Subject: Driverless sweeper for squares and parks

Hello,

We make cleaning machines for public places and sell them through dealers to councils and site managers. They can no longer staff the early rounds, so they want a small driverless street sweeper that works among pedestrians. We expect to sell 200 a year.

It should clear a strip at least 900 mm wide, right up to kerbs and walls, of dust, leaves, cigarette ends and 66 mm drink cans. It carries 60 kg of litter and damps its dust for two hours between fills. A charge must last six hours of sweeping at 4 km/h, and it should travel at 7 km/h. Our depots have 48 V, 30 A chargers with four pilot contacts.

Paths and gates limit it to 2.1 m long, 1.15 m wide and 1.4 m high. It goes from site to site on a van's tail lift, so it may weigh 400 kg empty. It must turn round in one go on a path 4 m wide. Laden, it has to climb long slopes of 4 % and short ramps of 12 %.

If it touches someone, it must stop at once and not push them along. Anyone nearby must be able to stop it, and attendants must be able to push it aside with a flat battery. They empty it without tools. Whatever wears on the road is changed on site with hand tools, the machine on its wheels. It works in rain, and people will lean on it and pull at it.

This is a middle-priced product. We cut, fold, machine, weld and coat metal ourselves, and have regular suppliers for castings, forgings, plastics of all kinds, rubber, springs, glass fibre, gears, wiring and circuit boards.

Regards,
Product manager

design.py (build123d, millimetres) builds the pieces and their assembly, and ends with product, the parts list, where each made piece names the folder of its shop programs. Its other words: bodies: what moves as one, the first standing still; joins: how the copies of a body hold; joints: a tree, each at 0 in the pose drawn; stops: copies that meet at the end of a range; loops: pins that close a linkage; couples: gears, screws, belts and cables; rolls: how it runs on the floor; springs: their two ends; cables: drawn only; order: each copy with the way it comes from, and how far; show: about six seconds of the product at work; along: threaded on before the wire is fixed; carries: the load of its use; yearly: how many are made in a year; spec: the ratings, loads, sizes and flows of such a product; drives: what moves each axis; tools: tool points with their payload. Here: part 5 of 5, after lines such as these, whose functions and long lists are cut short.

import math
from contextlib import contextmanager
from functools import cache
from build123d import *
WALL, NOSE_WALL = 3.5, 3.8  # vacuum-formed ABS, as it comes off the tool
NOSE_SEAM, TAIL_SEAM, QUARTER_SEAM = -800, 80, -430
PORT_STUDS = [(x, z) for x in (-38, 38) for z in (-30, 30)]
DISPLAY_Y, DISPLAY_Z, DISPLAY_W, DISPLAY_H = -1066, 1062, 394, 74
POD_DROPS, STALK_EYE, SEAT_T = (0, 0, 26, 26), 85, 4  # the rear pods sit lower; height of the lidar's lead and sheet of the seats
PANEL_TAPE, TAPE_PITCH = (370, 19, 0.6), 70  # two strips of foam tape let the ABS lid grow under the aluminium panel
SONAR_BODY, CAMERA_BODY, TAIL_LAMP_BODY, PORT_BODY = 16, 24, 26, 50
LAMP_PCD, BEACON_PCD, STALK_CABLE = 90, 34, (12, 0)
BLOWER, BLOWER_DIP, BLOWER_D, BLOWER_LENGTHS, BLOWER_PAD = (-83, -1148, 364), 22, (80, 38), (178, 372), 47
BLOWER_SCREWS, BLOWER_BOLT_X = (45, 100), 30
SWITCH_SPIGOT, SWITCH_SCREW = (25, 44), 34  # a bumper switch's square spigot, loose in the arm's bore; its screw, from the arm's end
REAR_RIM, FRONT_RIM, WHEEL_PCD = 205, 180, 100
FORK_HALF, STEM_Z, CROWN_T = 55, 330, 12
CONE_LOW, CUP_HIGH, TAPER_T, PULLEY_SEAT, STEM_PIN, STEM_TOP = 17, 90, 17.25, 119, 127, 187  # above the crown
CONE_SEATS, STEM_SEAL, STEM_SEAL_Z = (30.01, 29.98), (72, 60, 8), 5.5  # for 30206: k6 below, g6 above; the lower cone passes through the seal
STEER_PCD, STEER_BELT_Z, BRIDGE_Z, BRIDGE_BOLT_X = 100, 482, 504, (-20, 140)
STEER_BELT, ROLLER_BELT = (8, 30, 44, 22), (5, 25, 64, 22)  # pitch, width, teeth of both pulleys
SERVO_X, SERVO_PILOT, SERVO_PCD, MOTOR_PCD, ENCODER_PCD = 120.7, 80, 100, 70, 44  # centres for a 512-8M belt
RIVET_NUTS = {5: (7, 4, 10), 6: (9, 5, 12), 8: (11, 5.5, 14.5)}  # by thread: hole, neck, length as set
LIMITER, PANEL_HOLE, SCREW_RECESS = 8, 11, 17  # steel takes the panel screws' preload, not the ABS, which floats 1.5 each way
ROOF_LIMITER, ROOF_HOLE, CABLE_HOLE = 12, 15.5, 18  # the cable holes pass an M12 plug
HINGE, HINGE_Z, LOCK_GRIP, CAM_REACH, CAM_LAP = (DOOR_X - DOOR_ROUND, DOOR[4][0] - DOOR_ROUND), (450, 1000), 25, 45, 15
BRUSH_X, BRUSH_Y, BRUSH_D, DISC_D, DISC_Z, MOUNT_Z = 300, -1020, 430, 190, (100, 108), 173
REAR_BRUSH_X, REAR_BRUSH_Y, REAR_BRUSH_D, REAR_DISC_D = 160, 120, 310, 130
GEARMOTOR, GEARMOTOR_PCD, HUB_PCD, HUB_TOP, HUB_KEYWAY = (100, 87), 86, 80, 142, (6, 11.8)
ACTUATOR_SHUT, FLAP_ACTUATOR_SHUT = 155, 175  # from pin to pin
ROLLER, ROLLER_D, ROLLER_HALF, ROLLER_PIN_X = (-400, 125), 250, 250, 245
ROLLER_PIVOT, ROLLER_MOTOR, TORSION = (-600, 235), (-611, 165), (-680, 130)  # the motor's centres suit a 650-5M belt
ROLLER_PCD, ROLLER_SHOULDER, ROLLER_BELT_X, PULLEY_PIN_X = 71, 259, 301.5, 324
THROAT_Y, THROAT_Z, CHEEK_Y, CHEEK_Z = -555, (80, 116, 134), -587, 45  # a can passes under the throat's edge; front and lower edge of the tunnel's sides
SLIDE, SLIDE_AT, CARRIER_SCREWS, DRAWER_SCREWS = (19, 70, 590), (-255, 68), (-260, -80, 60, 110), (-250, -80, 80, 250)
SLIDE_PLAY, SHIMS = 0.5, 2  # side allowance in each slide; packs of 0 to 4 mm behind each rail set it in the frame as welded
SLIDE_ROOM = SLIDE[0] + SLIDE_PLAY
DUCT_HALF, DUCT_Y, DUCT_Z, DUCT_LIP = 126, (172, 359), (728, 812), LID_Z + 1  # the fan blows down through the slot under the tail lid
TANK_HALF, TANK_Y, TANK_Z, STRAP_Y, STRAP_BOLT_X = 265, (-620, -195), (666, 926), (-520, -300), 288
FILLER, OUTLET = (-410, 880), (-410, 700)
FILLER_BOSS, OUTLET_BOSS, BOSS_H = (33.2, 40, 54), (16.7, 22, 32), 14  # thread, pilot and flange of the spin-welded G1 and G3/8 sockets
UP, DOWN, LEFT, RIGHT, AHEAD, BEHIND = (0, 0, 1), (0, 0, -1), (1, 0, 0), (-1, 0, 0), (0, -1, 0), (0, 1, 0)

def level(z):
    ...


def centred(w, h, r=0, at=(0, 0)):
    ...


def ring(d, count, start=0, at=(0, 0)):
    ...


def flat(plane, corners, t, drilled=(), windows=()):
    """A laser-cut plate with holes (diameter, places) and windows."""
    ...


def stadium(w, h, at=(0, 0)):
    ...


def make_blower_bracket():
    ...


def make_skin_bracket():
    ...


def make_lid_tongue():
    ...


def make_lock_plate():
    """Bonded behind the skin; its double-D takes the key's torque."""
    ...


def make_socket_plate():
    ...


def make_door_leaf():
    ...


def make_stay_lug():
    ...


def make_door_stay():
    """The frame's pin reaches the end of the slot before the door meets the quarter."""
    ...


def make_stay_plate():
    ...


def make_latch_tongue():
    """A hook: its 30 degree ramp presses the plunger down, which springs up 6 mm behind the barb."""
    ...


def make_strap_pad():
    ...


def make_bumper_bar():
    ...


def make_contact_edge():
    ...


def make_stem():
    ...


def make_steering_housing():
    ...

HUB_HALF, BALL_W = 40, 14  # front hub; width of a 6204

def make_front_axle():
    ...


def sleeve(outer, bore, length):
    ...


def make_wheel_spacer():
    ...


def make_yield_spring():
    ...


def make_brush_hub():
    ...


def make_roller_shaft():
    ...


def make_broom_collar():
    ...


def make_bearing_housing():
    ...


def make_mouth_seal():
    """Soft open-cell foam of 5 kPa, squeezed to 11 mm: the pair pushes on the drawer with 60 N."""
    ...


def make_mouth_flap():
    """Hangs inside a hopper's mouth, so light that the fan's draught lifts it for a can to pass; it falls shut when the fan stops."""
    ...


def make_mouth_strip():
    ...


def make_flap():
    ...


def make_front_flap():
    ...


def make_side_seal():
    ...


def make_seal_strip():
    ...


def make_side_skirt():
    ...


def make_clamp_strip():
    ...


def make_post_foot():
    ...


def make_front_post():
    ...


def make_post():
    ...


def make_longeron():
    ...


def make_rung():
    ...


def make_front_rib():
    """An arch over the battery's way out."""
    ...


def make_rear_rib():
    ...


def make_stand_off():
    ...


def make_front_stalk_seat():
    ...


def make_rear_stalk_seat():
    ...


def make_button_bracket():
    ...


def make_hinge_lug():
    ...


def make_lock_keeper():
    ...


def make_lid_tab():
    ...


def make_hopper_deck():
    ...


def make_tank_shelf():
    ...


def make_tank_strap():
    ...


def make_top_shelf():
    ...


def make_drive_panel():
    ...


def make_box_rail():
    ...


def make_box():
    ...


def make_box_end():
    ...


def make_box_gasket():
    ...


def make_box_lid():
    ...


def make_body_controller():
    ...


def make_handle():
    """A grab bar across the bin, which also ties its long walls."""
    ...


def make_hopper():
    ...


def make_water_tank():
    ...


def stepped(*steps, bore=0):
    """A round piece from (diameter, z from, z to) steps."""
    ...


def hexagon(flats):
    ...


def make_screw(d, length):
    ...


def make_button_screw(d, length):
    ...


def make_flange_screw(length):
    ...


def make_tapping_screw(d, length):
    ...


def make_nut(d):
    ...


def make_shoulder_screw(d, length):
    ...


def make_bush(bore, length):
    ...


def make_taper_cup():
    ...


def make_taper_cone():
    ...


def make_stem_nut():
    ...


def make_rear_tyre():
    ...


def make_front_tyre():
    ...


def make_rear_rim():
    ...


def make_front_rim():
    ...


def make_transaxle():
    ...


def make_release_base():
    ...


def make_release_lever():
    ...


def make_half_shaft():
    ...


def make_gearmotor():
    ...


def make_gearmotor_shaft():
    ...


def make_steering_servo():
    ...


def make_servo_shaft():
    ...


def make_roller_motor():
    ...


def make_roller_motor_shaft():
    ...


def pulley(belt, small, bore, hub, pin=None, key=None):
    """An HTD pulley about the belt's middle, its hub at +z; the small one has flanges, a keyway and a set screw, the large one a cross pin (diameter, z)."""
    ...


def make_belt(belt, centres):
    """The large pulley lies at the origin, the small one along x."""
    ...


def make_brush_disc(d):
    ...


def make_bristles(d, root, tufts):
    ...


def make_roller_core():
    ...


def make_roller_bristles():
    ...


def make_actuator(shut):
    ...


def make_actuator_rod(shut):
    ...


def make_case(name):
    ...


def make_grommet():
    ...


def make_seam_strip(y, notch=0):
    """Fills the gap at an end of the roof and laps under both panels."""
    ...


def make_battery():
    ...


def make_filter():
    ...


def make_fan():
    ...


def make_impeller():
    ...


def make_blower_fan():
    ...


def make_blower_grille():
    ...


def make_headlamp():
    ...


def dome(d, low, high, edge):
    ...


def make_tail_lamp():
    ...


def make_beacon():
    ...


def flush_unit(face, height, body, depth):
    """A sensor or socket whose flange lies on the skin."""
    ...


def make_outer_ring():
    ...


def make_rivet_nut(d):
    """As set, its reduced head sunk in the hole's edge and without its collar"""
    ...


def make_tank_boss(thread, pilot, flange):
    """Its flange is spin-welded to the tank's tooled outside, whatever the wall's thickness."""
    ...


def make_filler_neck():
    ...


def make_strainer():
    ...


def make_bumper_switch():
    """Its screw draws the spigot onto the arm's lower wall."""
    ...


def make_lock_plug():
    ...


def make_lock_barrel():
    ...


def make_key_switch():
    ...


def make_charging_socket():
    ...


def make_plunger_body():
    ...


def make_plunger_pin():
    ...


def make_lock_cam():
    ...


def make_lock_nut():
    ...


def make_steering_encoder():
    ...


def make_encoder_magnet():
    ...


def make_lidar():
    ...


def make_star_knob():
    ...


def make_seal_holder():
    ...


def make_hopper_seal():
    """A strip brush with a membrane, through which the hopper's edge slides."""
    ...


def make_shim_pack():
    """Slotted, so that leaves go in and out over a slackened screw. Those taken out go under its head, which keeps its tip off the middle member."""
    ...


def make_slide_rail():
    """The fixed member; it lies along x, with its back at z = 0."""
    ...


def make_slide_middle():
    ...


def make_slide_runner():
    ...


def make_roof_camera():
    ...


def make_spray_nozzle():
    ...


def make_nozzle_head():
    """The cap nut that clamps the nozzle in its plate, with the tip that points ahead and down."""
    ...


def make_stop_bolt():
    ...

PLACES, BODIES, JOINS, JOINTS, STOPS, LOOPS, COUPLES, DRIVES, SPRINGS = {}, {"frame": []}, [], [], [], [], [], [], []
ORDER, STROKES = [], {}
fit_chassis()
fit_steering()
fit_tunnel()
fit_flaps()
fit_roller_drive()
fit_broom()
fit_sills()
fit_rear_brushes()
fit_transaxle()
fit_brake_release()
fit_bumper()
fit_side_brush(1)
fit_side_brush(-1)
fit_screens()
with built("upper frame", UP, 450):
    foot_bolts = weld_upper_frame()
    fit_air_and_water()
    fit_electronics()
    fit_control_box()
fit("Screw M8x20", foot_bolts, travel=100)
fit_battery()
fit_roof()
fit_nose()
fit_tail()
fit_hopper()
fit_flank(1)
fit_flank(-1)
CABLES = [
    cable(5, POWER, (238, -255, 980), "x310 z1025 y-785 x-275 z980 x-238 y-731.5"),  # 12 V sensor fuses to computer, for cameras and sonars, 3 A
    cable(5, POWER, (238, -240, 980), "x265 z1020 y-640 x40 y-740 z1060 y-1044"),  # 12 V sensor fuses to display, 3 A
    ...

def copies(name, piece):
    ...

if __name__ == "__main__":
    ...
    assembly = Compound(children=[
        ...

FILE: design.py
        *copies("Tank strap", make_tank_strap()),  # Tank strap
        *copies("Blower bracket", make_blower_bracket()),  # Blower bracket
        *copies("Post foot", make_post_foot()),  # Post foot
        *copies("Front post", make_front_post()),  # Front post
        *copies("Post", make_post()),  # Post
        *copies("Longeron", make_longeron()),  # Longeron
        *copies("Rung", make_rung()),  # Rung
        *copies("Front rib", make_front_rib()),  # Front rib
        *copies("Rear rib", make_rear_rib()),  # Rear rib
        *copies("Stand-off", make_stand_off()),  # Stand-off
        *copies("Front stalk seat", make_front_stalk_seat()),  # Front stalk seat
        *copies("Rear stalk seat", make_rear_stalk_seat()),  # Rear stalk seat
        *copies("Hinge lug", make_hinge_lug()),  # Hinge lug
        *copies("Stay plate", make_stay_plate()),  # Stay plate
        *copies("Lock keeper", make_lock_keeper()),  # Lock keeper
        *copies("Lid tab", make_lid_tab()),  # Lid tab
        *copies("Button bracket", make_button_bracket()),  # Button bracket
        *copies("Hopper deck", make_hopper_deck()),  # Hopper deck
        *copies("Tank shelf", make_tank_shelf()),  # Tank shelf
        *copies("Top shelf", make_top_shelf()),  # Top shelf
        *copies("Box rail", make_box_rail()),  # Box rail
        *copies("Skin bracket", make_skin_bracket()),  # Skin bracket
        *copies("Lid tongue", make_lid_tongue()),  # Lid tongue
        *copies("Lock plate", make_lock_plate()),  # Lock plate
        *copies("Socket plate", make_socket_plate()),  # Socket plate
        *copies("Door leaf", make_door_leaf()),  # Door leaf
        *copies("Door stay", make_door_stay()),  # Door stay
        *copies("Stay lug", make_stay_lug()),  # Stay lug
        *copies("Latch tongue", make_latch_tongue()),  # Latch tongue
        *copies("Clamp strip", make_clamp_strip()),  # Clamp strip
        *copies("Seal strip", make_seal_strip()),  # Seal strip
        *copies("Wheel spacer", make_wheel_spacer()),  # Wheel spacer
        *copies("Broom collar", make_broom_collar()),  # Broom collar
        *copies("Stem", make_stem()),  # Stem
        *copies("Bumper bar", make_bumper_bar()),  # Bumper bar
        *copies("Front axle", make_front_axle()),  # Front axle
        *copies("Roller shaft", make_roller_shaft()),  # Roller shaft
        *copies("Steering housing", make_steering_housing()),  # Steering housing
        *copies("Brush hub", make_brush_hub()),  # Brush hub
        *copies("Bearing housing", make_bearing_housing()),  # Bearing housing
        *copies("Drive panel", make_drive_panel()),  # Drive panel
        *copies("Electronics box", make_box()),  # Electronics box
        *copies("Box end", make_box_end()),  # Box end
        *copies("Box lid", make_box_lid()),  # Box lid
        *copies("Box gasket", make_box_gasket()),  # Box gasket
        *copies("Flap", make_flap()),  # Flap
        *copies("Front flap", make_front_flap()),  # Front flap
        *copies("Side skirt", make_side_skirt()),  # Side skirt
        *copies("Side seal", make_side_seal()),  # Side seal
        *copies("Mouth seal", make_mouth_seal()),  # Mouth seal
        *copies("Hopper seal", make_hopper_seal()),  # Hopper seal
        *copies("Seal holder", make_seal_holder()),  # Seal holder
        *copies("Mouth flap", make_mouth_flap()),  # Mouth flap
        *copies("Mouth strip", make_mouth_strip()),  # Mouth strip
        *copies("Strap pad", make_strap_pad()),  # Strap pad
        *copies("Hopper", make_hopper()),  # Hopper
        *copies("Water tank", make_water_tank()),  # Water tank
        *copies("Yield spring", make_yield_spring()),  # Yield spring
        *copies("Body controller", make_body_controller()),  # Body controller
        *copies("Taper cup", make_taper_cup()),  # Taper cup
        *copies("Taper cone", make_taper_cone()),  # Taper cone
        *copies("Stem nut", make_stem_nut()),  # Stem nut
        *copies("Rear tyre", make_rear_tyre()),  # Rear tyre
        *copies("Front tyre", make_front_tyre()),  # Front tyre
        *copies("Rear rim", make_rear_rim()),  # Rear rim
        *copies("Front rim", make_front_rim()),  # Front rim
        *copies("Transaxle", make_transaxle()),  # Transaxle
        *copies("Half shaft", make_half_shaft()),  # Half shaft
        *copies("Release base", make_release_base()),  # Release base
        *copies("Release lever", make_release_lever()),  # Release lever
        *copies("Gearmotor", make_gearmotor()),  # Gearmotor
        *copies("Gearmotor shaft", make_gearmotor_shaft()),  # Gearmotor shaft
        *copies("Steering servo", make_steering_servo()),  # Steering servo
        *copies("Servo shaft", make_servo_shaft()),  # Servo shaft
        *copies("Roller motor", make_roller_motor()),  # Roller motor
        *copies("Roller motor shaft", make_roller_motor_shaft()),  # Roller motor shaft
        *copies("Roller core", make_roller_core()),  # Roller core
        *copies("Roller bristles", make_roller_bristles()),  # Roller bristles
        *copies("Actuator", make_actuator(ACTUATOR_SHUT)),  # Actuator
        *copies("Actuator rod", make_actuator_rod(ACTUATOR_SHUT)),  # Actuator rod
        *copies("Flap actuator", make_actuator(FLAP_ACTUATOR_SHUT)),  # Flap actuator
        *copies("Flap actuator rod", make_actuator_rod(FLAP_ACTUATOR_SHUT)),  # Flap actuator rod
        *copies("Battery", make_battery()),  # Battery
        *copies("Filter", make_filter()),  # Filter
        *copies("Impeller", make_impeller()),  # Impeller
        *copies("Blower fan", make_blower_fan()),  # Blower fan
        *copies("Blower grille", make_blower_grille()),  # Blower grille
        *copies("Headlamp", make_headlamp()),  # Headlamp
        *copies("Beacon", make_beacon()),  # Beacon
        *copies("Bumper switch", make_bumper_switch()),  # Bumper switch
        *copies("Contact edge", make_contact_edge()),  # Contact edge
        *copies("Lock plug", make_lock_plug()),  # Lock plug
        *copies("Lock barrel", make_lock_barrel()),  # Lock barrel
        *copies("Lock cam", make_lock_cam()),  # Lock cam
        *copies("Lock nut", make_lock_nut()),  # Lock nut
        *copies("Key switch", make_key_switch()),  # Key switch
        *copies("Key switch nut", make_lock_nut()),  # Key switch nut
        *copies("Plunger body", make_plunger_body()),  # Plunger body
        *copies("Steering encoder", make_steering_encoder()),  # Steering encoder
        *copies("Encoder magnet", make_encoder_magnet()),  # Encoder magnet
        *copies("Lidar", make_lidar()),  # Lidar
        *copies("Star knob", make_star_knob()),  # Star knob
        *copies("Handle", make_handle()),  # Handle
        *copies("Slide rail", make_slide_rail()),  # Slide rail
        *copies("Slide middle", make_slide_middle()),  # Slide middle
        *copies("Slide runner", make_slide_runner()),  # Slide runner
        *copies("Shim pack", make_shim_pack()),  # Shim pack
        *copies("Drawer switch", stepped((18, -100, 0))),  # Drawer switch
        *copies("Drawer switch nut", flat(Plane.XY, hexagon(24), 4, [(18, [(0, 0)])])),  # Drawer switch nut
        *copies("Spray nozzle", make_spray_nozzle()),  # Spray nozzle
        *copies("Nozzle head", make_nozzle_head()),  # Nozzle head
        *copies("Traction driver", make_case("Traction driver")),  # Traction driver
        *copies("Servo driver", make_case("Servo driver")),  # Servo driver
        *copies("Brush driver", make_case("Brush driver")),  # Brush driver
        *copies("Computer", make_case("Computer")),  # Computer
        *copies("Contactor", make_case("Contactor")),  # Contactor
        *copies("Fuse block", make_case("Fuse block")),  # Fuse block
        *copies("Lift converter", make_case("Lift converter")),  # Lift converter
        *copies("Logic converter", make_case("Logic converter")),  # Logic converter
        *copies("Sensor converter", make_case("Sensor converter")),  # Sensor converter
        *copies("Blade fuse block", make_case("Blade fuse block")),  # Blade fuse block
        *copies("Charge contactor", make_case("Charge contactor")),  # Charge contactor
        *copies("Safety relay", make_case("Safety relay")),  # Safety relay
        *copies("Router", make_case("Router")),  # Router
        *copies("Water pump", make_case("Water pump")),  # Water pump
        *copies("Water valve", make_case("Water valve")),  # Water valve
        *copies("Shaker", make_case("Shaker")),  # Shaker
        *copies("Suction fan", make_fan()),  # Suction fan
        *copies("Side brush disc", make_brush_disc(DISC_D)),  # Side brush disc
        *copies("Rear brush disc", make_brush_disc(REAR_DISC_D)),  # Rear brush disc
        *copies("Side bristles", make_bristles(BRUSH_D, DISC_D - 2, 64)),  # Side bristles
        *copies("Rear bristles", make_bristles(REAR_BRUSH_D, REAR_DISC_D - 2, 48)),  # Rear bristles
        *copies("Stem pulley", pulley(STEER_BELT, False, 25, 50, pin=(8, STEER_BELT_Z - STEM_Z - STEM_PIN))),  # Stem pulley
        *copies("Servo pulley", pulley(STEER_BELT, True, 20, 42, key=6)),  # Servo pulley
        *copies("Roller pulley", pulley(ROLLER_BELT, False, 20, 40, pin=(6, PULLEY_PIN_X - ROLLER_BELT_X))),  # Roller pulley
        *copies("Motor pulley", pulley(ROLLER_BELT, True, 14, 28, key=5)),  # Motor pulley
        *copies("Steering belt", make_belt(STEER_BELT, SERVO_X)),  # Steering belt
        *copies("Roller belt", make_belt(ROLLER_BELT, math.dist(ROLLER, ROLLER_MOTOR))),  # Roller belt
        *copies("Ball bearing outer ring", make_outer_ring()),  # Ball bearing outer ring
        *copies("Ball bearing inner ring", stepped((28.6, 0, 3), (41, 3, BALL_W - 3), (28.6, BALL_W - 3, BALL_W), bore=20)),  # Ball bearing inner ring
        *copies("Stem seal", sleeve(*STEM_SEAL)),  # Stem seal
        *copies("Pivot bush", make_bush(10, 9)),  # Pivot bush
        *copies("Yield bush", make_bush(12, 12)),  # Yield bush
        *copies("Flap bush", make_bush(6, 4)),  # Flap bush
        *copies("Pivot screw", make_shoulder_screw(10, 10)),  # Pivot screw
        *copies("Long pivot screw", make_shoulder_screw(10, 16)),  # Long pivot screw
        *copies("Yield screw", make_shoulder_screw(12, 70)),  # Yield screw
        *copies("Actuator pin", make_shoulder_screw(6, 30)),  # Actuator pin
        *copies("Hinge pin", make_shoulder_screw(6, 4)),  # Hinge pin
        *copies("Flap pin", make_shoulder_screw(6, 6)),  # Flap pin
        *copies("Spring pin 6x40", sleeve(6, 3.6, 40)),  # Spring pin 6x40
        *copies("Spring pin 8x50", sleeve(8, 5, 50)),  # Spring pin 8x50
        *copies("Spring pin 10x40", sleeve(10, 6, 40)),  # Spring pin 10x40
        *copies("Stop bolt", make_stop_bolt()),  # Stop bolt
        *copies("Set screw", stepped((5, -10, 0))),  # Set screw
        *copies("Hub washer", sleeve(23, 8.4, 4)),  # Hub washer
        *copies("Hopper washer", sleeve(18, 6.4, 1.6)),  # Hopper washer
        *copies("Clinch nut", stepped((6.4, -0.9, 0), (8.7, 0, 2), bore=5)),  # Clinch nut
        *copies("Clinch nut M6", stepped((8.7, -0.9, 0), (11, 0, 4), bore=6)),  # Clinch nut M6
        *copies("Board stand-off", sleeve(4.2, 3, 8)),  # Board stand-off
        *copies("Grommet", make_grommet()),  # Grommet
        *copies("Tube plug", stepped((18.1, -14, 0), (24, 0, 4))),  # Tube plug
        *copies("Plunger pin", make_plunger_pin()),  # Plunger pin
        *copies("Filler neck", make_filler_neck()),  # Filler neck
        *copies("Strainer", make_strainer()),  # Strainer
        *copies("Filler boss", make_tank_boss(*FILLER_BOSS)),  # Filler boss
        *copies("Outlet boss", make_tank_boss(*OUTLET_BOSS)),  # Outlet boss
        *copies("Rivet nut M5", make_rivet_nut(5)),  # Rivet nut M5
        *copies("Rivet nut M6", make_rivet_nut(6)),  # Rivet nut M6
        *copies("Rivet nut M8", make_rivet_nut(8)),  # Rivet nut M8
        *copies("Clinch stud", stepped((5, 0, 12))),  # Clinch stud
        *copies("Washer M5", sleeve(10, 5.3, 1)),  # Washer M5
        *copies("Spacer sleeve", sleeve(LIMITER, 6.2, WALL)),  # Spacer sleeve
        *copies("Roof spacer", sleeve(ROOF_LIMITER, 6.4, WALL)),  # Roof spacer
        *copies("Cable bush 18", stepped((CABLE_HOLE + 0.1, -SEAT_T - 1, 0), (CABLE_HOLE + 4, 0, 1.5), bore=5)),  # Cable bush 18
        *copies("Front seam strip", make_seam_strip(NOSE_SEAM)),  # Front seam strip
        *copies("Rear seam strip", make_seam_strip(TAIL_SEAM, notch=13)),  # Rear seam strip
        *copies("Bumper grommet", stepped((17, 0, 2), (12, -2, 0), (15, -4, -2), bore=8)),  # Bumper grommet
        *copies("Headlamp ring", stepped((96, 12, 19), bore=68)),  # Headlamp ring
        *copies("Headlamp lens", dome(68, 12, 22, 8)),  # Headlamp lens
        *copies("Indicator lamp", make_tail_lamp()),  # Indicator lamp
        *copies("Brake lamp", make_tail_lamp()),  # Brake lamp
        *copies("Reversing lamp", make_tail_lamp()),  # Reversing lamp
        *copies("Sonar", flush_unit(stadium(22, 48), 3, SONAR_BODY, 20)),  # Sonar
        *copies("Side camera", flush_unit(centred(34, 38, 10), 4, CAMERA_BODY, 24)),  # Side camera
        *copies("Panel tape", flat(Plane.XY, centred(*PANEL_TAPE[:2]), PANEL_TAPE[2])),  # Panel tape
        *copies("Rear camera", flush_unit(stadium(140, 40), 4, CAMERA_BODY, 24)),  # Rear camera
        *copies("Charging socket", make_charging_socket()),  # Charging socket
        *copies("Display", flat(Plane.XY, stadium(DISPLAY_W - 4, DISPLAY_H - 4), 18)),  # Display
        *copies("Roof camera", make_roof_camera()),  # Roof camera
        *copies("Satellite antenna", dome(70, 0, 20, 10)),  # Satellite antenna
        *copies("Stop button body", stepped((22, -22, 0), (29.5, 0, 11))),  # Stop button body
        *copies("Stop button head", stepped((22, 11, 20), (40, 20, 33), (32, 33, 36))),  # Stop button head
        *copies("Stop button nut", stepped((29, -6, 0), bore=22)),  # Stop button nut
        *copies("Stop button contacts", flat(level(-22), centred(22, 38, 2), -25)),  # Stop button contacts
        *copies("Screw M3x6", make_screw(3, 6)),  # Screw M3x6
        *copies("Screw M4x10", make_screw(4, 10)),  # Screw M4x10
        *copies("Screw M4x12", make_screw(4, 12)),  # Screw M4x12
        *copies("Screw M5x10", make_screw(5, 10)),  # Screw M5x10
        *copies("Screw M5x12", make_screw(5, 12)),  # Screw M5x12
        *copies("Screw M5x16", make_screw(5, 16)),  # Screw M5x16
        *copies("Screw M6x10", make_screw(6, 10)),  # Screw M6x10
        *copies("Screw M6x12", make_screw(6, 12)),  # Screw M6x12
        *copies("Screw M6x16", make_screw(6, 16)),  # Screw M6x16
        *copies("Screw M8x16", make_screw(8, 16)),  # Screw M8x16
        *copies("Screw M8x20", make_screw(8, 20)),  # Screw M8x20
        *copies("Screw M10x12", make_screw(10, 12)),  # Screw M10x12
        *copies("Screw M10x25", make_screw(10, 25)),  # Screw M10x25
        *copies("Screw M10x80", make_screw(10, 80)),  # Screw M10x80
        *copies("Button screw M4x16", make_button_screw(4, 16)),  # Button screw M4x16
        *copies("Button screw M5x12", make_button_screw(5, 12)),  # Button screw M5x12
        *copies("Button screw M5x16", make_button_screw(5, 16)),  # Button screw M5x16

        *copies("Button screw M6x10", make_button_screw(6, 10)),  # Button screw M6x10
        *copies("Button screw M6x20", make_button_screw(6, 20)),  # Button screw M6x20
        *copies("Button screw M6x30", make_button_screw(6, 30)),  # Button screw M6x30
        *copies("Flange screw M6x12", make_flange_screw(12)),  # Flange screw M6x12
        *copies("Flange screw M6x16", make_flange_screw(16)),  # Flange screw M6x16
        *copies("Tapping screw 4.2x13", make_tapping_screw(4.2, 13)),  # Tapping screw 4.2x13
        *copies("Tapping screw 4.2x16", make_tapping_screw(4.2, 16)),  # Tapping screw 4.2x16
        *copies("Tapping screw 4.8x16", make_tapping_screw(4.8, 16)),  # Tapping screw 4.8x16
        *copies("Nut M4", make_nut(4)),  # Nut M4
        *copies("Nut M5", make_nut(5)),  # Nut M5
        *copies("Nut M6", make_nut(6)),  # Nut M6
        *copies("Nut M10", make_nut(10)),  # Nut M10
    ])

STEEL = "mild steel S235"
BLACK, BLUE_GREY, COATED = "#2b2d31 paint", "#5a6a80 paint", "#1b1c1e paint"
PITCH = {4: 0.7, 5: 0.8, 6: 1, 8: 1.25, 10: 1.5, 12: 1.75, 18: 1, 19: 1, 22: 1.5, 30: 1.5, OUTLET_BOSS[0]: 25.4 / 19, FILLER_BOSS[0]: 25.4 / 11}


def made(material, finish, *names):
    return {name: {"folder": name.lower().replace(" ", "_").replace("-", "_"), "material": material, "finish": finish} for name in names}


def bought(title, *parts):
    """The parts of one unit: (piece, material, finish, grams, threads...)."""
    return {name: {"bought": title, "material": material, "finish": finish, "grams": grams, **({"threads": threads} if threads else {})} for name, material, finish, grams, *threads in parts}


def tapped(d, z0, z1, points=((0, 0),), male=False):
    return [{"male": male, "d": d, "pitch": PITCH[d], "from": [*p, z0], "to": [*p, z1]} for p in points]


def stud(d, z0, z1, points=((0, 0),)):
    return tapped(d, z0, z1, points, True)


def hub_thread(r0, r1, z):
    return {"male": False, "d": 5, "pitch": PITCH[5], "from": [0, r0, z], "to": [0, r1, z]}


STANDARDS = {"Screw": "ISO4762", "Button screw": "ISO7380", "Tapping screw": "TAPPING", "Nut": "ISO10511"}
PIECES = {
    **made("ABS", BLACK, "Nose", "Roof", "Tail", "Tail lid", "Hopper door"),
    **made("ABS", BLUE_GREY, "Left front quarter", "Right front quarter", "Left rear quarter", "Right rear quarter", "Left door", "Right door"),
    **made("ASA", "#2b2d31 plastic", "Hatch", "Roof housing", "Rear block", "Blower nozzle", "Belt guard"),
    **made("PC", "#2b2d31 plastic", "Pod shell"),
    **made("ASA", BLUE_GREY, "Beacon arm"),
    **made("aluminium A356", BLACK, "Front stalk", "Rear stalk"),
    **made("aluminium 5052-H32", "#c9cbd0 paint", "Plate"),
    **made("aluminium 5052-H32", "#9da2aa paint", "Rear panel"),
    **made("acrylic", "#7d8187 plastic", "Display window", "Camera window"),
    **made(STEEL, COATED, "Main rail", "Front rail", "Cross tube", "Rear cross tube", "Front cross tube", "Riser beam", "Steering deck", "Axle seat", "Axle saddle", "Brush hanger", "Roller lug", "Carrier lug"),
    **made(STEEL, COATED, "Pivot bar", "Clevis", "Float lug", "Rear float lug", "Hopper runner", "Latch lug", "Battery tray", "Battery strap", "Sill", "Fork crown", "Fork leg", "Steering bridge", "Belt screen"),
    **made(STEEL, COATED, "Bumper arm", "Bumper post", "Bumper beam", "Bumper flange", "Lift arm", "Yield strap", "Yield boss", "Brush arm", "Motor plate", "Rear carrier"),
    **made(STEEL, COATED, "Swing arm", "Stub arm", "Idler arm", "Torsion tube", "Fan plate", "Tank strap", "Servo plate", "Jack lug", "Flap carrier", "Flap crank"),
    **made(STEEL, COATED, "Tunnel side", "Port side", "Port cover", "Tunnel front", "Tunnel hood", "Chute floor", "Chute splitter", "Mouth plate", "Tunnel foot"),
    **made(STEEL, COATED, "Post foot", "Front post", "Post", "Longeron", "Rung", "Front rib", "Rear rib", "Stand-off", "Front stalk seat", "Rear stalk seat"),
    **made(STEEL, COATED, "Hinge lug", "Stay plate", "Lock keeper", "Lid tab", "Button bracket", "Box rail", "Hopper deck", "Tank shelf", "Top shelf"),
    **made(STEEL, COATED, "Drawer", "Drawer bar", "Drawer back", "Latch tongue", "Duct side", "Duct hood", "Duct floor"),
    **made(STEEL, "zinc steel", "Skin bracket", "Lid tongue", "Door leaf", "Door stay", "Stay lug", "Clamp strip", "Seal strip", "Wheel spacer", "Broom collar", "Blower bracket"),
    **made(STEEL, "zinc steel", "Lock plate", "Socket plate", "Mouth strip"),
    **made("structural steel S355", COATED, "Stem", "Bumper bar"),
    **made("steel C45", "zinc steel", "Front axle", "Roller shaft"),
    **made("aluminium 6061-T6", "black anodised aluminium", "Steering housing", "Brush hub", "Bearing housing", "Handle"),
    **made("aluminium 5052-H32", "aluminium", "Drive panel", "Electronics box", "Box end", "Box lid"),
    **made("rubber EPDM", "black rubber", "Flap", "Front flap", "Side skirt", "Side seal", "Mouth flap", "Box gasket"),
    **made("foam", "black foam", "Mouth seal", "Strap pad"),
    **made("HDPE", "dark grey plastic", "Hopper"),
    **made("HDPE", "white plastic", "Water tank"),
    **made("stainless steel 304", "stainless steel", "Yield spring"),
    **made("FR4", "green plastic", "Body controller"),
    **{name: {"bought": f"{STANDARDS[kind]} {size}", **({"finish": "blackened steel"} if kind == "Button screw" else {})} for name in PLACES for kind, _, size in [name.rpartition(" ")] if kind in STANDARDS},
    "Set screw": {"bought": "ISO4026 M5x10"}, "Clinch nut": {"bought": "CLINCH M5"}, "Clinch nut M6": {"bought": "CLINCH M6"}, "Board stand-off": {"bought": "STANDOFF M3x8"},
    "Screw M5x10": {"bought": "ISO4762 M5x10", "finish": "stainless steel"}, "Clinch stud": {"bought": "STUD M5x12"}, "Washer M5": {"bought": "ISO7089 M5"},
    **bought("sealed ball bearing 6204-2RS, 20 x 47 x 14", ("Ball bearing outer ring", "bearing steel 100Cr6", "ground steel", 62), ("Ball bearing inner ring", "bearing steel 100Cr6", "ground steel", 44)),
    **bought("differential transaxle 25:1 with brushless motor 48 V 800 W, two-channel encoder and spring brake 24 V 25 W, 8 N m, with hand release", ("Transaxle", "aluminium", "dark grey paint", 19000),
             ("Half shaft", "steel", "blackened steel", 2400, *stud(10, 2, 20, ring(WHEEL_PCD, 4, 45)))),
    **bought("solid rubber wheel 360 x 90, 4 x 100, 300 kg", ("Rear rim", "steel", "#34363a paint", 2600), ("Rear tyre", "rubber", "black rubber", 5200)),
    **bought("solid rubber wheel 300 x 90 with seats for 6204, 250 kg", ("Front rim", "steel", COATED, 2100), ("Front tyre", "rubber", "black rubber", 3600)),
    **bought("brake release lever with detent, opening contact and Bowden cable", ("Release base", "steel", "blackened steel", 240), ("Release lever", "steel", "red paint", 110)),
    **bought("servo motor 48 V 200 W with encoder and planetary gearbox 50:1, size 90, output bearings for 2400 N radial",
             ("Steering servo", "aluminium", "black paint", 4100, *tapped(6, 0, 14, ring(SERVO_PCD, 4, 45))), ("Servo shaft", "steel", "steel", 290)),
    **bought("sealed brushless gear motor 48 V 90 W, 30:1, 100 rpm, Hall sensors", ("Gearmotor", "aluminium", COATED, 2300, *tapped(6, 0, 14, ring(GEARMOTOR_PCD, 4, 45))),
             ("Gearmotor shaft", "steel", "steel", 220, *tapped(8, -65, -45))),
    **bought("brushless motor 48 V 750 W, 1500 rpm, Hall sensors", ("Roller motor", "aluminium", "black paint", 4900, *tapped(5, 0, 14, ring(MOTOR_PCD, 4, 45))), ("Roller motor shaft", "steel", "steel", 120)),
    **bought("sealed screw actuator 12 V 40 W, 750 N, 15 mm/s, stroke 50, self-locking, with end switches and potentiometer", ("Actuator", "aluminium", "dark grey paint", 673), ("Actuator rod", "stainless steel", "chrome", 217)),
    **bought("sealed screw actuator 48 V 30 W, 150 N, 45 mm/s, stroke 50, self-locking, with its CAN driver and position sensor",
             ("Flap actuator", "aluminium", "dark grey paint", 740), ("Flap actuator rod", "stainless steel", "chrome", 240)),
    **bought("centrifugal fan with brushless motor 48 V 300 W and its CAN driver", ("Suction fan", "aluminium", "aluminium", 2900), ("Impeller", "aluminium", "aluminium", 450)),
    **bought("in-line duct fan 48 V 150 W, 80 mm, with its CAN driver and intake grille", ("Blower grille", "ABS", "#2b2d31 plastic", 10), ("Blower fan", "ABS", "#2b2d31 plastic", 420,
             *({"male": False, "d": 5, "pitch": PITCH[5], "from": [BLOWER_PAD, 0, z], "to": [BLOWER_PAD - 8, 0, z]} for z in BLOWER_SCREWS))),
    **bought("cup of tapered roller bearing ISO 355 3DB030", ("Taper cup", "bearing steel 100Cr6", "ground steel", 76)),
    **bought("cone of tapered roller bearing ISO 355 3DB030", ("Taper cone", "bearing steel 100Cr6", "ground steel", 154)),
    **bought("self-locking slotted bearing nut M30 x 1.5", ("Stem nut", "steel", "zinc steel", 45, *tapped(30, 0, 7))),
    **bought("lip seal DIN 3760, 60 / 72 / 8, NBR", ("Stem seal", "rubber", "black rubber", 27)),
    **bought("timing pulley HTD 8M, 44 teeth, 30 mm belt, bore 25", ("Stem pulley", "aluminium", "aluminium", 850)),
    **bought("timing pulley HTD 8M, 22 teeth, 30 mm belt, bore 20, keyway", ("Servo pulley", "steel", "zinc steel", 640, hub_thread(10, 21, 25))),
    **bought("timing pulley HTD 5M, 64 teeth, 25 mm belt, bore 20", ("Roller pulley", "aluminium", "aluminium", 620)),
    **bought("timing pulley HTD 5M, 22 teeth, 25 mm belt, bore 14, keyway", ("Motor pulley", "steel", "zinc steel", 220, hub_thread(7, 14, 22.5))),
    **bought("timing belt HTD 8M, 30 wide, endless, 512 long", ("Steering belt", "rubber", "black rubber", 90)),
    **bought("timing belt HTD 5M, 25 wide, endless, 650 long", ("Roller belt", "rubber", "black rubber", 56)),
    **bought("disc broom 430 mm, nylon bristles", ("Side brush disc", "PP", "dark grey plastic", 200), ("Side bristles", "nylon bristles", "#a89a26 plastic", 800)),
    **bought("disc broom 310 mm, nylon bristles", ("Rear brush disc", "PP", "dark grey plastic", 200), ("Rear bristles", "nylon bristles", "#a89a26 plastic", 550)),
    **bought("roller broom 250 x 500, 8 rows", ("Roller core", "PP", "black plastic", 1200), ("Roller bristles", "nylon bristles", "#a89a26 plastic", 1600)),
    **bought("flanged plain bush 10 x 12 x 9, plastic", ("Pivot bush", "PA6", "dark grey plastic", 0.7)),
    **bought("flanged plain bush 12 x 14 x 12, flange 20, plastic", ("Yield bush", "PA6", "dark grey plastic", 0.9)),
    **bought("flanged plain bush 6 x 8 x 4, plastic", ("Flap bush", "PA6", "dark grey plastic", 0.2)),
    **bought("shoulder screw 10 x 10, M8, ISO 7379", ("Pivot screw", "stainless steel", "stainless steel", 21, *stud(8, 0, -13))),
    **bought("shoulder screw 10 x 16, M8, ISO 7379", ("Long pivot screw", "stainless steel", "stainless steel", 25, *stud(8, 0, -13))),
    **bought("shoulder screw 12 x 70, M10, ISO 7379", ("Yield screw", "stainless steel", "stainless steel", 85, *stud(10, 0, -16))),
    **bought("shoulder screw 6 x 30, M5, ISO 7379", ("Actuator pin", "stainless steel", "stainless steel", 11, *stud(5, 0, -9.5))),
    **bought("shoulder screw 6 x 4, M5", ("Hinge pin", "stainless steel", "stainless steel", 5, *stud(5, 0, -9.5))),
    **bought("shoulder screw 6 x 6, M5", ("Flap pin", "stainless steel", "stainless steel", 5, *stud(5, 0, -9.5))),
    **bought("flanged button head screw M6 x 12", ("Flange screw M6x12", "steel", "blackened steel", 4.5, *stud(6, 0, -12))),
    **bought("flanged button head screw M6 x 16", ("Flange screw M6x16", "steel", "blackened steel", 5.2, *stud(6, 0, -16))),
    **bought("spring pin 6 x 40, ISO 8752", ("Spring pin 6x40", "spring steel", "zinc steel", 5)),
    **bought("spring pin 8 x 50, ISO 8752", ("Spring pin 8x50", "spring steel", "zinc steel", 12)),
    **bought("spring pin 10 x 40, ISO 8752", ("Spring pin 10x40", "spring steel", "zinc steel", 15)),
    **bought("stop bolt M10 x 40 with a polyurethane face", ("Stop bolt", "steel", "blackened steel", 36, *stud(10, -18, -58))),
    **bought("hardened washer M8, DIN 6340", ("Hub washer", "steel", "zinc steel", 11)),
    **bought("large washer M6, ISO 7093", ("Hopper washer", "stainless steel", "stainless steel", 3)),
    **bought("split rubber grommet plate for a 306 x 40 cut-out, 28 holes", ("Grommet", "rubber", "black rubber", 90)),
    **{f"Rivet nut M{d}": {"bought": f"blind rivet nut M{d}, reduced head, steel", "material": "steel", "finish": "zinc steel", "grams": grams, "threads": tapped(d, -RIVET_NUTS[d][1], -RIVET_NUTS[d][2])}
       for d, grams in ((5, 1.6), (6, 3.5), (8, 5.5))},
    **bought("steel spacer sleeve 8 x 6.2 x 3.5", ("Spacer sleeve", "steel", "zinc steel", 0.6)),
    **bought("steel spacer sleeve 12 x 6.4 x 3.5", ("Roof spacer", "steel", "zinc steel", 2.2)),
    **bought("split rubber bush for an 18 mm hole, 5 mm lead", ("Cable bush 18", "rubber", "black rubber", 2)),
    **bought("self-adhesive EPDM T-strip for a 3 mm gap, 720 long", ("Front seam strip", "rubber", "black rubber", 30)),
    **bought("self-adhesive EPDM T-strip for a 3 mm gap, 720 long, notched", ("Rear seam strip", "rubber", "black rubber", 30)),
    **bought("rubber grommet for a 12 mm hole, 12 x 8, 2 mm panel", ("Bumper grommet", "rubber", "black rubber", 0.9)),
    **bought("ribbed tube plug 24", ("Tube plug", "LDPE", "black plastic", 4)),
    **bought("star knob 32, M6 x 16", ("Star knob", "PA6", "black plastic", 14, *stud(6, 0, -16))),
    **bought("strip brush seal with membrane, 13 high, in an aluminium holder, mitred to 572 x 236", ("Seal holder", "aluminium", "aluminium", 190), ("Hopper seal", "nylon bristles", "black plastic", 70)),
    **bought("slotted shims for M6, 30 x 50, pack of 4 x 0.5", ("Shim pack", "stainless steel", "stainless steel", 21)),
    **bought("inductive safety switch 24 V, M18 x 100, range 8, with two nuts", ("Drawer switch", "brass", "chrome", 90, *stud(18, -5, -100)), ("Drawer switch nut", "brass", "chrome", 8, *tapped(18, 0, 4))),
    **bought("heavy telescopic drawer slide 19 x 70 x 590, travel 620, end stops, 160 kg a pair", ("Slide rail", "steel", "zinc steel", 1400, *tapped(6, 0, 7, [(x, 0) for x in CARRIER_SCREWS])),
             ("Slide middle", "steel", "zinc steel", 850), ("Slide runner", "steel", "zinc steel", 1150, *tapped(6, SLIDE_ROOM, 9.2 + SLIDE_PLAY, [(x, 0) for x in DRAWER_SCREWS]))),
    **bought("cam lock 19 x 25, double-D, cam 45, keyed alike", ("Lock barrel", "zinc", "black paint", 24, *stud(19, 0, -LOCK_GRIP)), ("Lock plug", "zinc", "black paint", 20),
             ("Lock cam", "steel", "zinc steel", 12), ("Lock nut", "steel", "zinc steel", 3, *tapped(19, 0, -3))),
    **bought("spring-loaded index plunger M12, pin 6, stroke 8, with pull rod, self-returning", ("Plunger body", "stainless steel", "stainless steel", 20, *stud(12, 0, -11)), ("Plunger pin", "stainless steel", "black plastic", 22)),
    **bought("sealed LiFePO4 battery module 48 V (16 cells) 55 Ah, 2816 Wh, with BMS protection, thermistors and 80 A fuse", ("Battery", "steel", "dark grey paint", 22000)),
    **bought("pleated panel filter 420 x 300 x 80 with gaskets", ("Filter", "polyester", "white plastic", 1500)),
    **bought("sealed traction motor controller 48 V 60 A, CAN, safe torque off", ("Traction driver", "aluminium", "aluminium", 1400)),
    **bought("sealed servo driver 48 V 30 A, CAN", ("Servo driver", "aluminium", "aluminium", 550)),
    **bought("sealed two-channel brushless driver 48 V 2 x 8 A, CAN", ("Brush driver", "aluminium", "aluminium", 450)),
    **bought("sealed fanless computer 24 V 100 W (60 W and four fused 24 V lidar ports) with inertial unit, and fused camera and sonar ports on a 12 V input of their own", ("Computer", "aluminium", "dark grey paint", 2400)),
    **bought("sealed contactor 48 V 150 A, coil 24 V, with mirror contact and precharge", ("Contactor", "PA6", "black plastic", 400)),
    **bought("sealed fuse block 58 V 150 A, eight ways, with minus bar", ("Fuse block", "PA6", "black plastic", 450)),
    **bought("potted converter 48 V to 12 V 25 A", ("Lift converter", "aluminium", "aluminium", 520)),
    **bought("potted converter 48 V to 24 V 15 A", ("Logic converter", "aluminium", "aluminium", 520)),
    **bought("potted converter 48 V to 12 V 10 A", ("Sensor converter", "aluminium", "aluminium", 300)),
    **bought("sealed blade fuse block 32 V 30 A, four ways, with minus bar", ("Blade fuse block", "PA6", "black plastic", 140)),
    **bought("sealed two-pole contactor 48 V 50 A, coil 24 V", ("Charge contactor", "PA6", "black plastic", 260)),
    **bought("configurable two-channel safety relay 24 V with speed and direction monitor, reset input and 2 A solid-state outputs, 20 ms", ("Safety relay", "PA6", "yellow plastic", 340)),
    **bought("mobile router 12 V 6 W with satellite receiver", ("Router", "aluminium", "aluminium", 250)),
    **bought("diaphragm water pump 12 V 20 W, 3 l/min, with bypass", ("Water pump", "PA6", "black plastic", 650)),
    **bought("solenoid water valve 12 V 5 W", ("Water valve", "brass", "brass", 220)),
    **bought("vibration motor 12 V 20 W", ("Shaker", "aluminium", "aluminium", 450)),
    **bought("spin-weld socket G1, HDPE", ("Filler boss", "HDPE", "white plastic", 16, *tapped(FILLER_BOSS[0], BOSS_H, -3))),
    **bought("spin-weld socket G3/8, HDPE", ("Outlet boss", "HDPE", "white plastic", 6, *tapped(OUTLET_BOSS[0], BOSS_H, -3))),
    **bought("swivel filler elbow G1 with gasket and vented cap", ("Filler neck", "PP", "blue plastic", 80, *stud(FILLER_BOSS[0], 0, -13))),
    **bought("tank outlet G3/8 with gasket and strainer, hose 8", ("Strainer", "PP", "black plastic", 10, *stud(OUTLET_BOSS[0], 0, -12))),
    **bought("bulkhead spray nozzle M10 with angled flat-fan head, 0.15 l/min, check valve, hose 8", ("Spray nozzle", "brass", "brass", 80, *stud(10, 0, -15)), ("Nozzle head", "brass", "brass", 42, *tapped(10, 0, -11))),
    **bought("LED ring headlamp 12 V 10 W", ("Headlamp", "PC", "black plastic", 220, *tapped(4, 0, 9, ring(LAMP_PCD, 2, 90))), ("Headlamp ring", "PC", "#e3cf3c plastic", 25), ("Headlamp lens", "PC", "white plastic", 35)),
    **bought("amber LED lamp 12 V 2 W, 50 mm, adhesive flange", ("Indicator lamp", "PC", "#e0c030 plastic", 35)),
    **bought("red LED lamp 12 V 2 W, 50 mm, adhesive flange", ("Brake lamp", "PC", "#d03430 plastic", 35)),
    **bought("white LED lamp 12 V 2 W, 50 mm, adhesive flange", ("Reversing lamp", "PC", "white plastic", 35)),
    **bought("amber LED beacon 12 V 4 W", ("Beacon", "PC", "#e08a1e plastic", 90)),
    **bought("LED matrix display 12 V 15 W", ("Display", "PC", "black plastic", 380)),
    **bought("hemispherical lidar 24 V 7 W, 905 nm, Ethernet, moulded-in lead with M12 plug", ("Lidar", "aluminium", "black plastic", 265, *tapped(4, 0, 7, ring(48, 2)))),
    **bought("ultrasonic sensor 12 V, adhesive flange", ("Sonar", "PBT", "black plastic", 15)),
    **bought("fisheye camera 12 V 2 W, adhesive flange", ("Side camera", "PC", "dark grey plastic", 35)),
    **bought("double-sided acrylic foam tape 19 x 0.6, cut to 370", ("Panel tape", "foam", "grey foam", 3)),
    **bought("rear stereo camera 12 V 3 W, adhesive flange", ("Rear camera", "PC", "grey plastic", 70)),
    **bought("front stereo camera 12 V 3 W", ("Roof camera", "aluminium", "black plastic", 120)),
    **bought("satellite and mobile antenna", ("Satellite antenna", "ASA", "white plastic", 110)),
    **bought("charging socket 48 V 30 A with four pilot contacts, flap, gasket and M4 studs", ("Charging socket", "PA6", "black plastic", 150, *stud(4, 0, -13, PORT_STUDS))),
    **bought("sealed key switch, off, on and sprung reset, double-D 19 x 16", ("Key switch", "zinc", "black paint", 30, *stud(19, 0, -15)), ("Key switch nut", "steel", "zinc steel", 3, *tapped(19, 0, -3))),
    **bought("bumper impact switch, 2 NC, spigot with M6 for 30 mm tube", ("Bumper switch", "aluminium", "aluminium", 105,
             {"male": False, "d": 6, "pitch": PITCH[6], "from": [0, -13, -SWITCH_SCREW], "to": [0, 4, -SWITCH_SCREW]})),
    **bought("safety contact edge switch 24 V, 24 x 60, 45 mm of give, 1030 long, two opening contact chains, bonded foot", ("Contact edge", "rubber", "black rubber", 806)),
    **bought("absolute magnetic encoder 12 V, 58 mm, CAN, with its diametric magnet on an M6 stud", ("Steering encoder", "aluminium", "aluminium", 180, *tapped(4, 0, 9, ring(ENCODER_PCD, 2, 90))),
             ("Encoder magnet", "stainless steel", "stainless steel", 5, *stud(6, 0, -8))),
    **bought("sealed mushroom stop switch, 22 mm hole, two opening contacts", ("Stop button body", "PA6", "black plastic", 14, *stud(22, -0.5, -22)), ("Stop button head", "PA6", "red plastic", 14),
             ("Stop button nut", "PA6", "grey plastic", 4, *tapped(22, 0, -6)), ("Stop button contacts", "PA6", "grey plastic", 28)),
}


def sweeping(seconds):
    """Travel and the brushes' turns after this much work; the side brushes' leading edges run inward, and the rear discs turn against each other."""
    turn = 600 * seconds
    return {"roll": 300 * seconds, "left brush": -turn, "right brush": turn, "left rear brush": turn, "right rear brush": -turn, "roller": 3 * turn, "fan": 4 * turn}


FLAP_OPEN = {"flap stroke": STROKES["flap stroke"]}
RAISED = {name: stroke for name, stroke in STROKES.items() if name not in FLAP_OPEN}  # the flap is shut while the roller is up

product = {
    "name": "Driverless street sweeper",
    "yearly": 200,
    "pieces": PIECES,
    "bodies": BODIES,
    "joins": JOINS,
    "joints": JOINTS,
    "stops": STOPS,
    "loops": LOOPS,
    "couples": COUPLES,
    "springs": SPRINGS,
    "drives": DRIVES,
    "rolls": {"along": AHEAD, "wheels": [["front wheel", "Front tyre-1"], ["left wheel", "Rear tyre-1"], ["right wheel", "Rear tyre-2"]]},
    "tools": [{"on": "Drawer-1", "at": [0, 60, 450], "payload_kg": 60}],
    "carries": [{"on": ["Hopper-1", "Hopper-2"], "newtons": 600}, {"on": ["Water tank-1"], "newtons": 500}],
    # 48 V: two battery modules (80 A fuse each, woken by the key switch) to the main fuse block: lift and logic converters 10 A each, sensor converter 5 A, drives 125 A,
    #   charging socket 30 A. The socket lies behind the charge contactor and is dead until a charger's plug feeds that coil through two pilot contacts.
    # 48 V switched, through two contactors in series to the drive fuse block and its minus bar: traction driver (17 A, 50 A peak, fuse 60; motor, encoder),
    #   roller driver (18 A, 30 A peak, fuse 30), steering driver (5 A, 10 A peak, fuse 15; servo), two brush drivers (4 x 2 A, 5 A peak, fuse 20; Hall sensors in the
    #   motor cables); suction fan (7 A, fuse 10), blower (3 A, fuse 5) and flap actuator (0.7 A, fuse 3) have their own drivers. Each black multicore has plus and minus.
    # 24 V, logic converter, 15 A, to the front blade fuse block: computer with its four lidar ports (3.7 A, fuse 7.5); safety relay with contactor coils, brake and
    #   drawer switch (2.2 A, fuse 5). Both leads are 1 mm2.
    # 12 V, sensor converter, 10 A, to the rear blade fuse block: the computer's ports for four cameras and five sonars (1.1 A, fuse 3), display (1.3 A, fuse 3),
    #   router (0.5 A, fuse 2), steering encoder (0.1 A, fuse 1). These leads are 0.5 mm2.
    # 12 V, lift converter, 25 A: body controller, with a fuse on each output. Lamps and beacon stay on after a stop; the board's relay feeds the four lifts'
    #   H-bridges (3.3 A each, limited to 3.5; a potentiometer in each lift's cable), the pump, the valve and the shaker.
    # CAN links computer, body controller, drivers, fans, flap actuator, steering encoder and batteries.
    # Stop buttons, bumper switches and contact edge open both channels of the safety relay. It takes the traction driver's torque away, cuts the brake's coil at its own
    #   output, and drops both contactors and the board's relay; a welded contactor's mirror contact bars the restart. A charging plug (by the other two pilot contacts),
    #   an unlatched drawer or a pulled brake release keeps the drives off in the same way.
    #   Lidars and sonars slow the machine to 0.25 m/s near an obstacle, and to 0.1 m/s downhill on more than 2 %. Laden, on the level, 470 kg then run 3 mm to trip the edge, 15 mm in the 60 ms of relay and brake, and 13 mm
    #   against 1110 N of brake: 31 mm of the edge's 45, and 41 mm if the switching takes 100 ms.
    #   Edge and bumper switches bar forward travel only: at a standstill the relay closes again and lets the machine back off at 0.1 m/s, watching the encoder.
    #   After a stop button, the key is turned to reset.
    "cables": CABLES,
    "order": ORDER,
    "show": [{"move": RAISED, "seconds": 1}, {"move": dict.fromkeys(RAISED, 0), "light": True, "seconds": 1},
             {"move": {**sweeping(2), **FLAP_OPEN}, "seconds": 2, "steady": True},
             {"move": {**sweeping(3), "steering": 50}, "seconds": 1, "steady": True},
             {"move": {**sweeping(4.5), "steering": -45, "flap stroke": 0}, "seconds": 1.5, "steady": True},
             {"move": {**sweeping(5.5), "steering": 0}, "seconds": 1, "steady": True}],
    # Mean draw at 4 km/h, 800 W: traction 160, steering 10, roller 170, discs 140, fan 155, blower 30, pump 10, lamps 15, electronics 110; 90 % of 5.6 kWh last 6.3 h.
    "spec": {"grams": 320000, "volts": 48, "run_hours": 6,
             "flows": [{"of": "air", "bar": 0.01, "in": [0, THROAT_Y + 25, THROAT_Z[0]], "out": [0, DUCT_Y[1] - 8, DUCT_LIP + 4]},
                       {"of": "water", "bar": 0.02, "in": [TANK_HALF + 52, FILLER[0], FILLER[1] + 45], "out": [-TANK_HALF - BOSS_H - 17, *OUTLET], "bore": 4}]},  # on by hose: pump, valve, nozzles
}
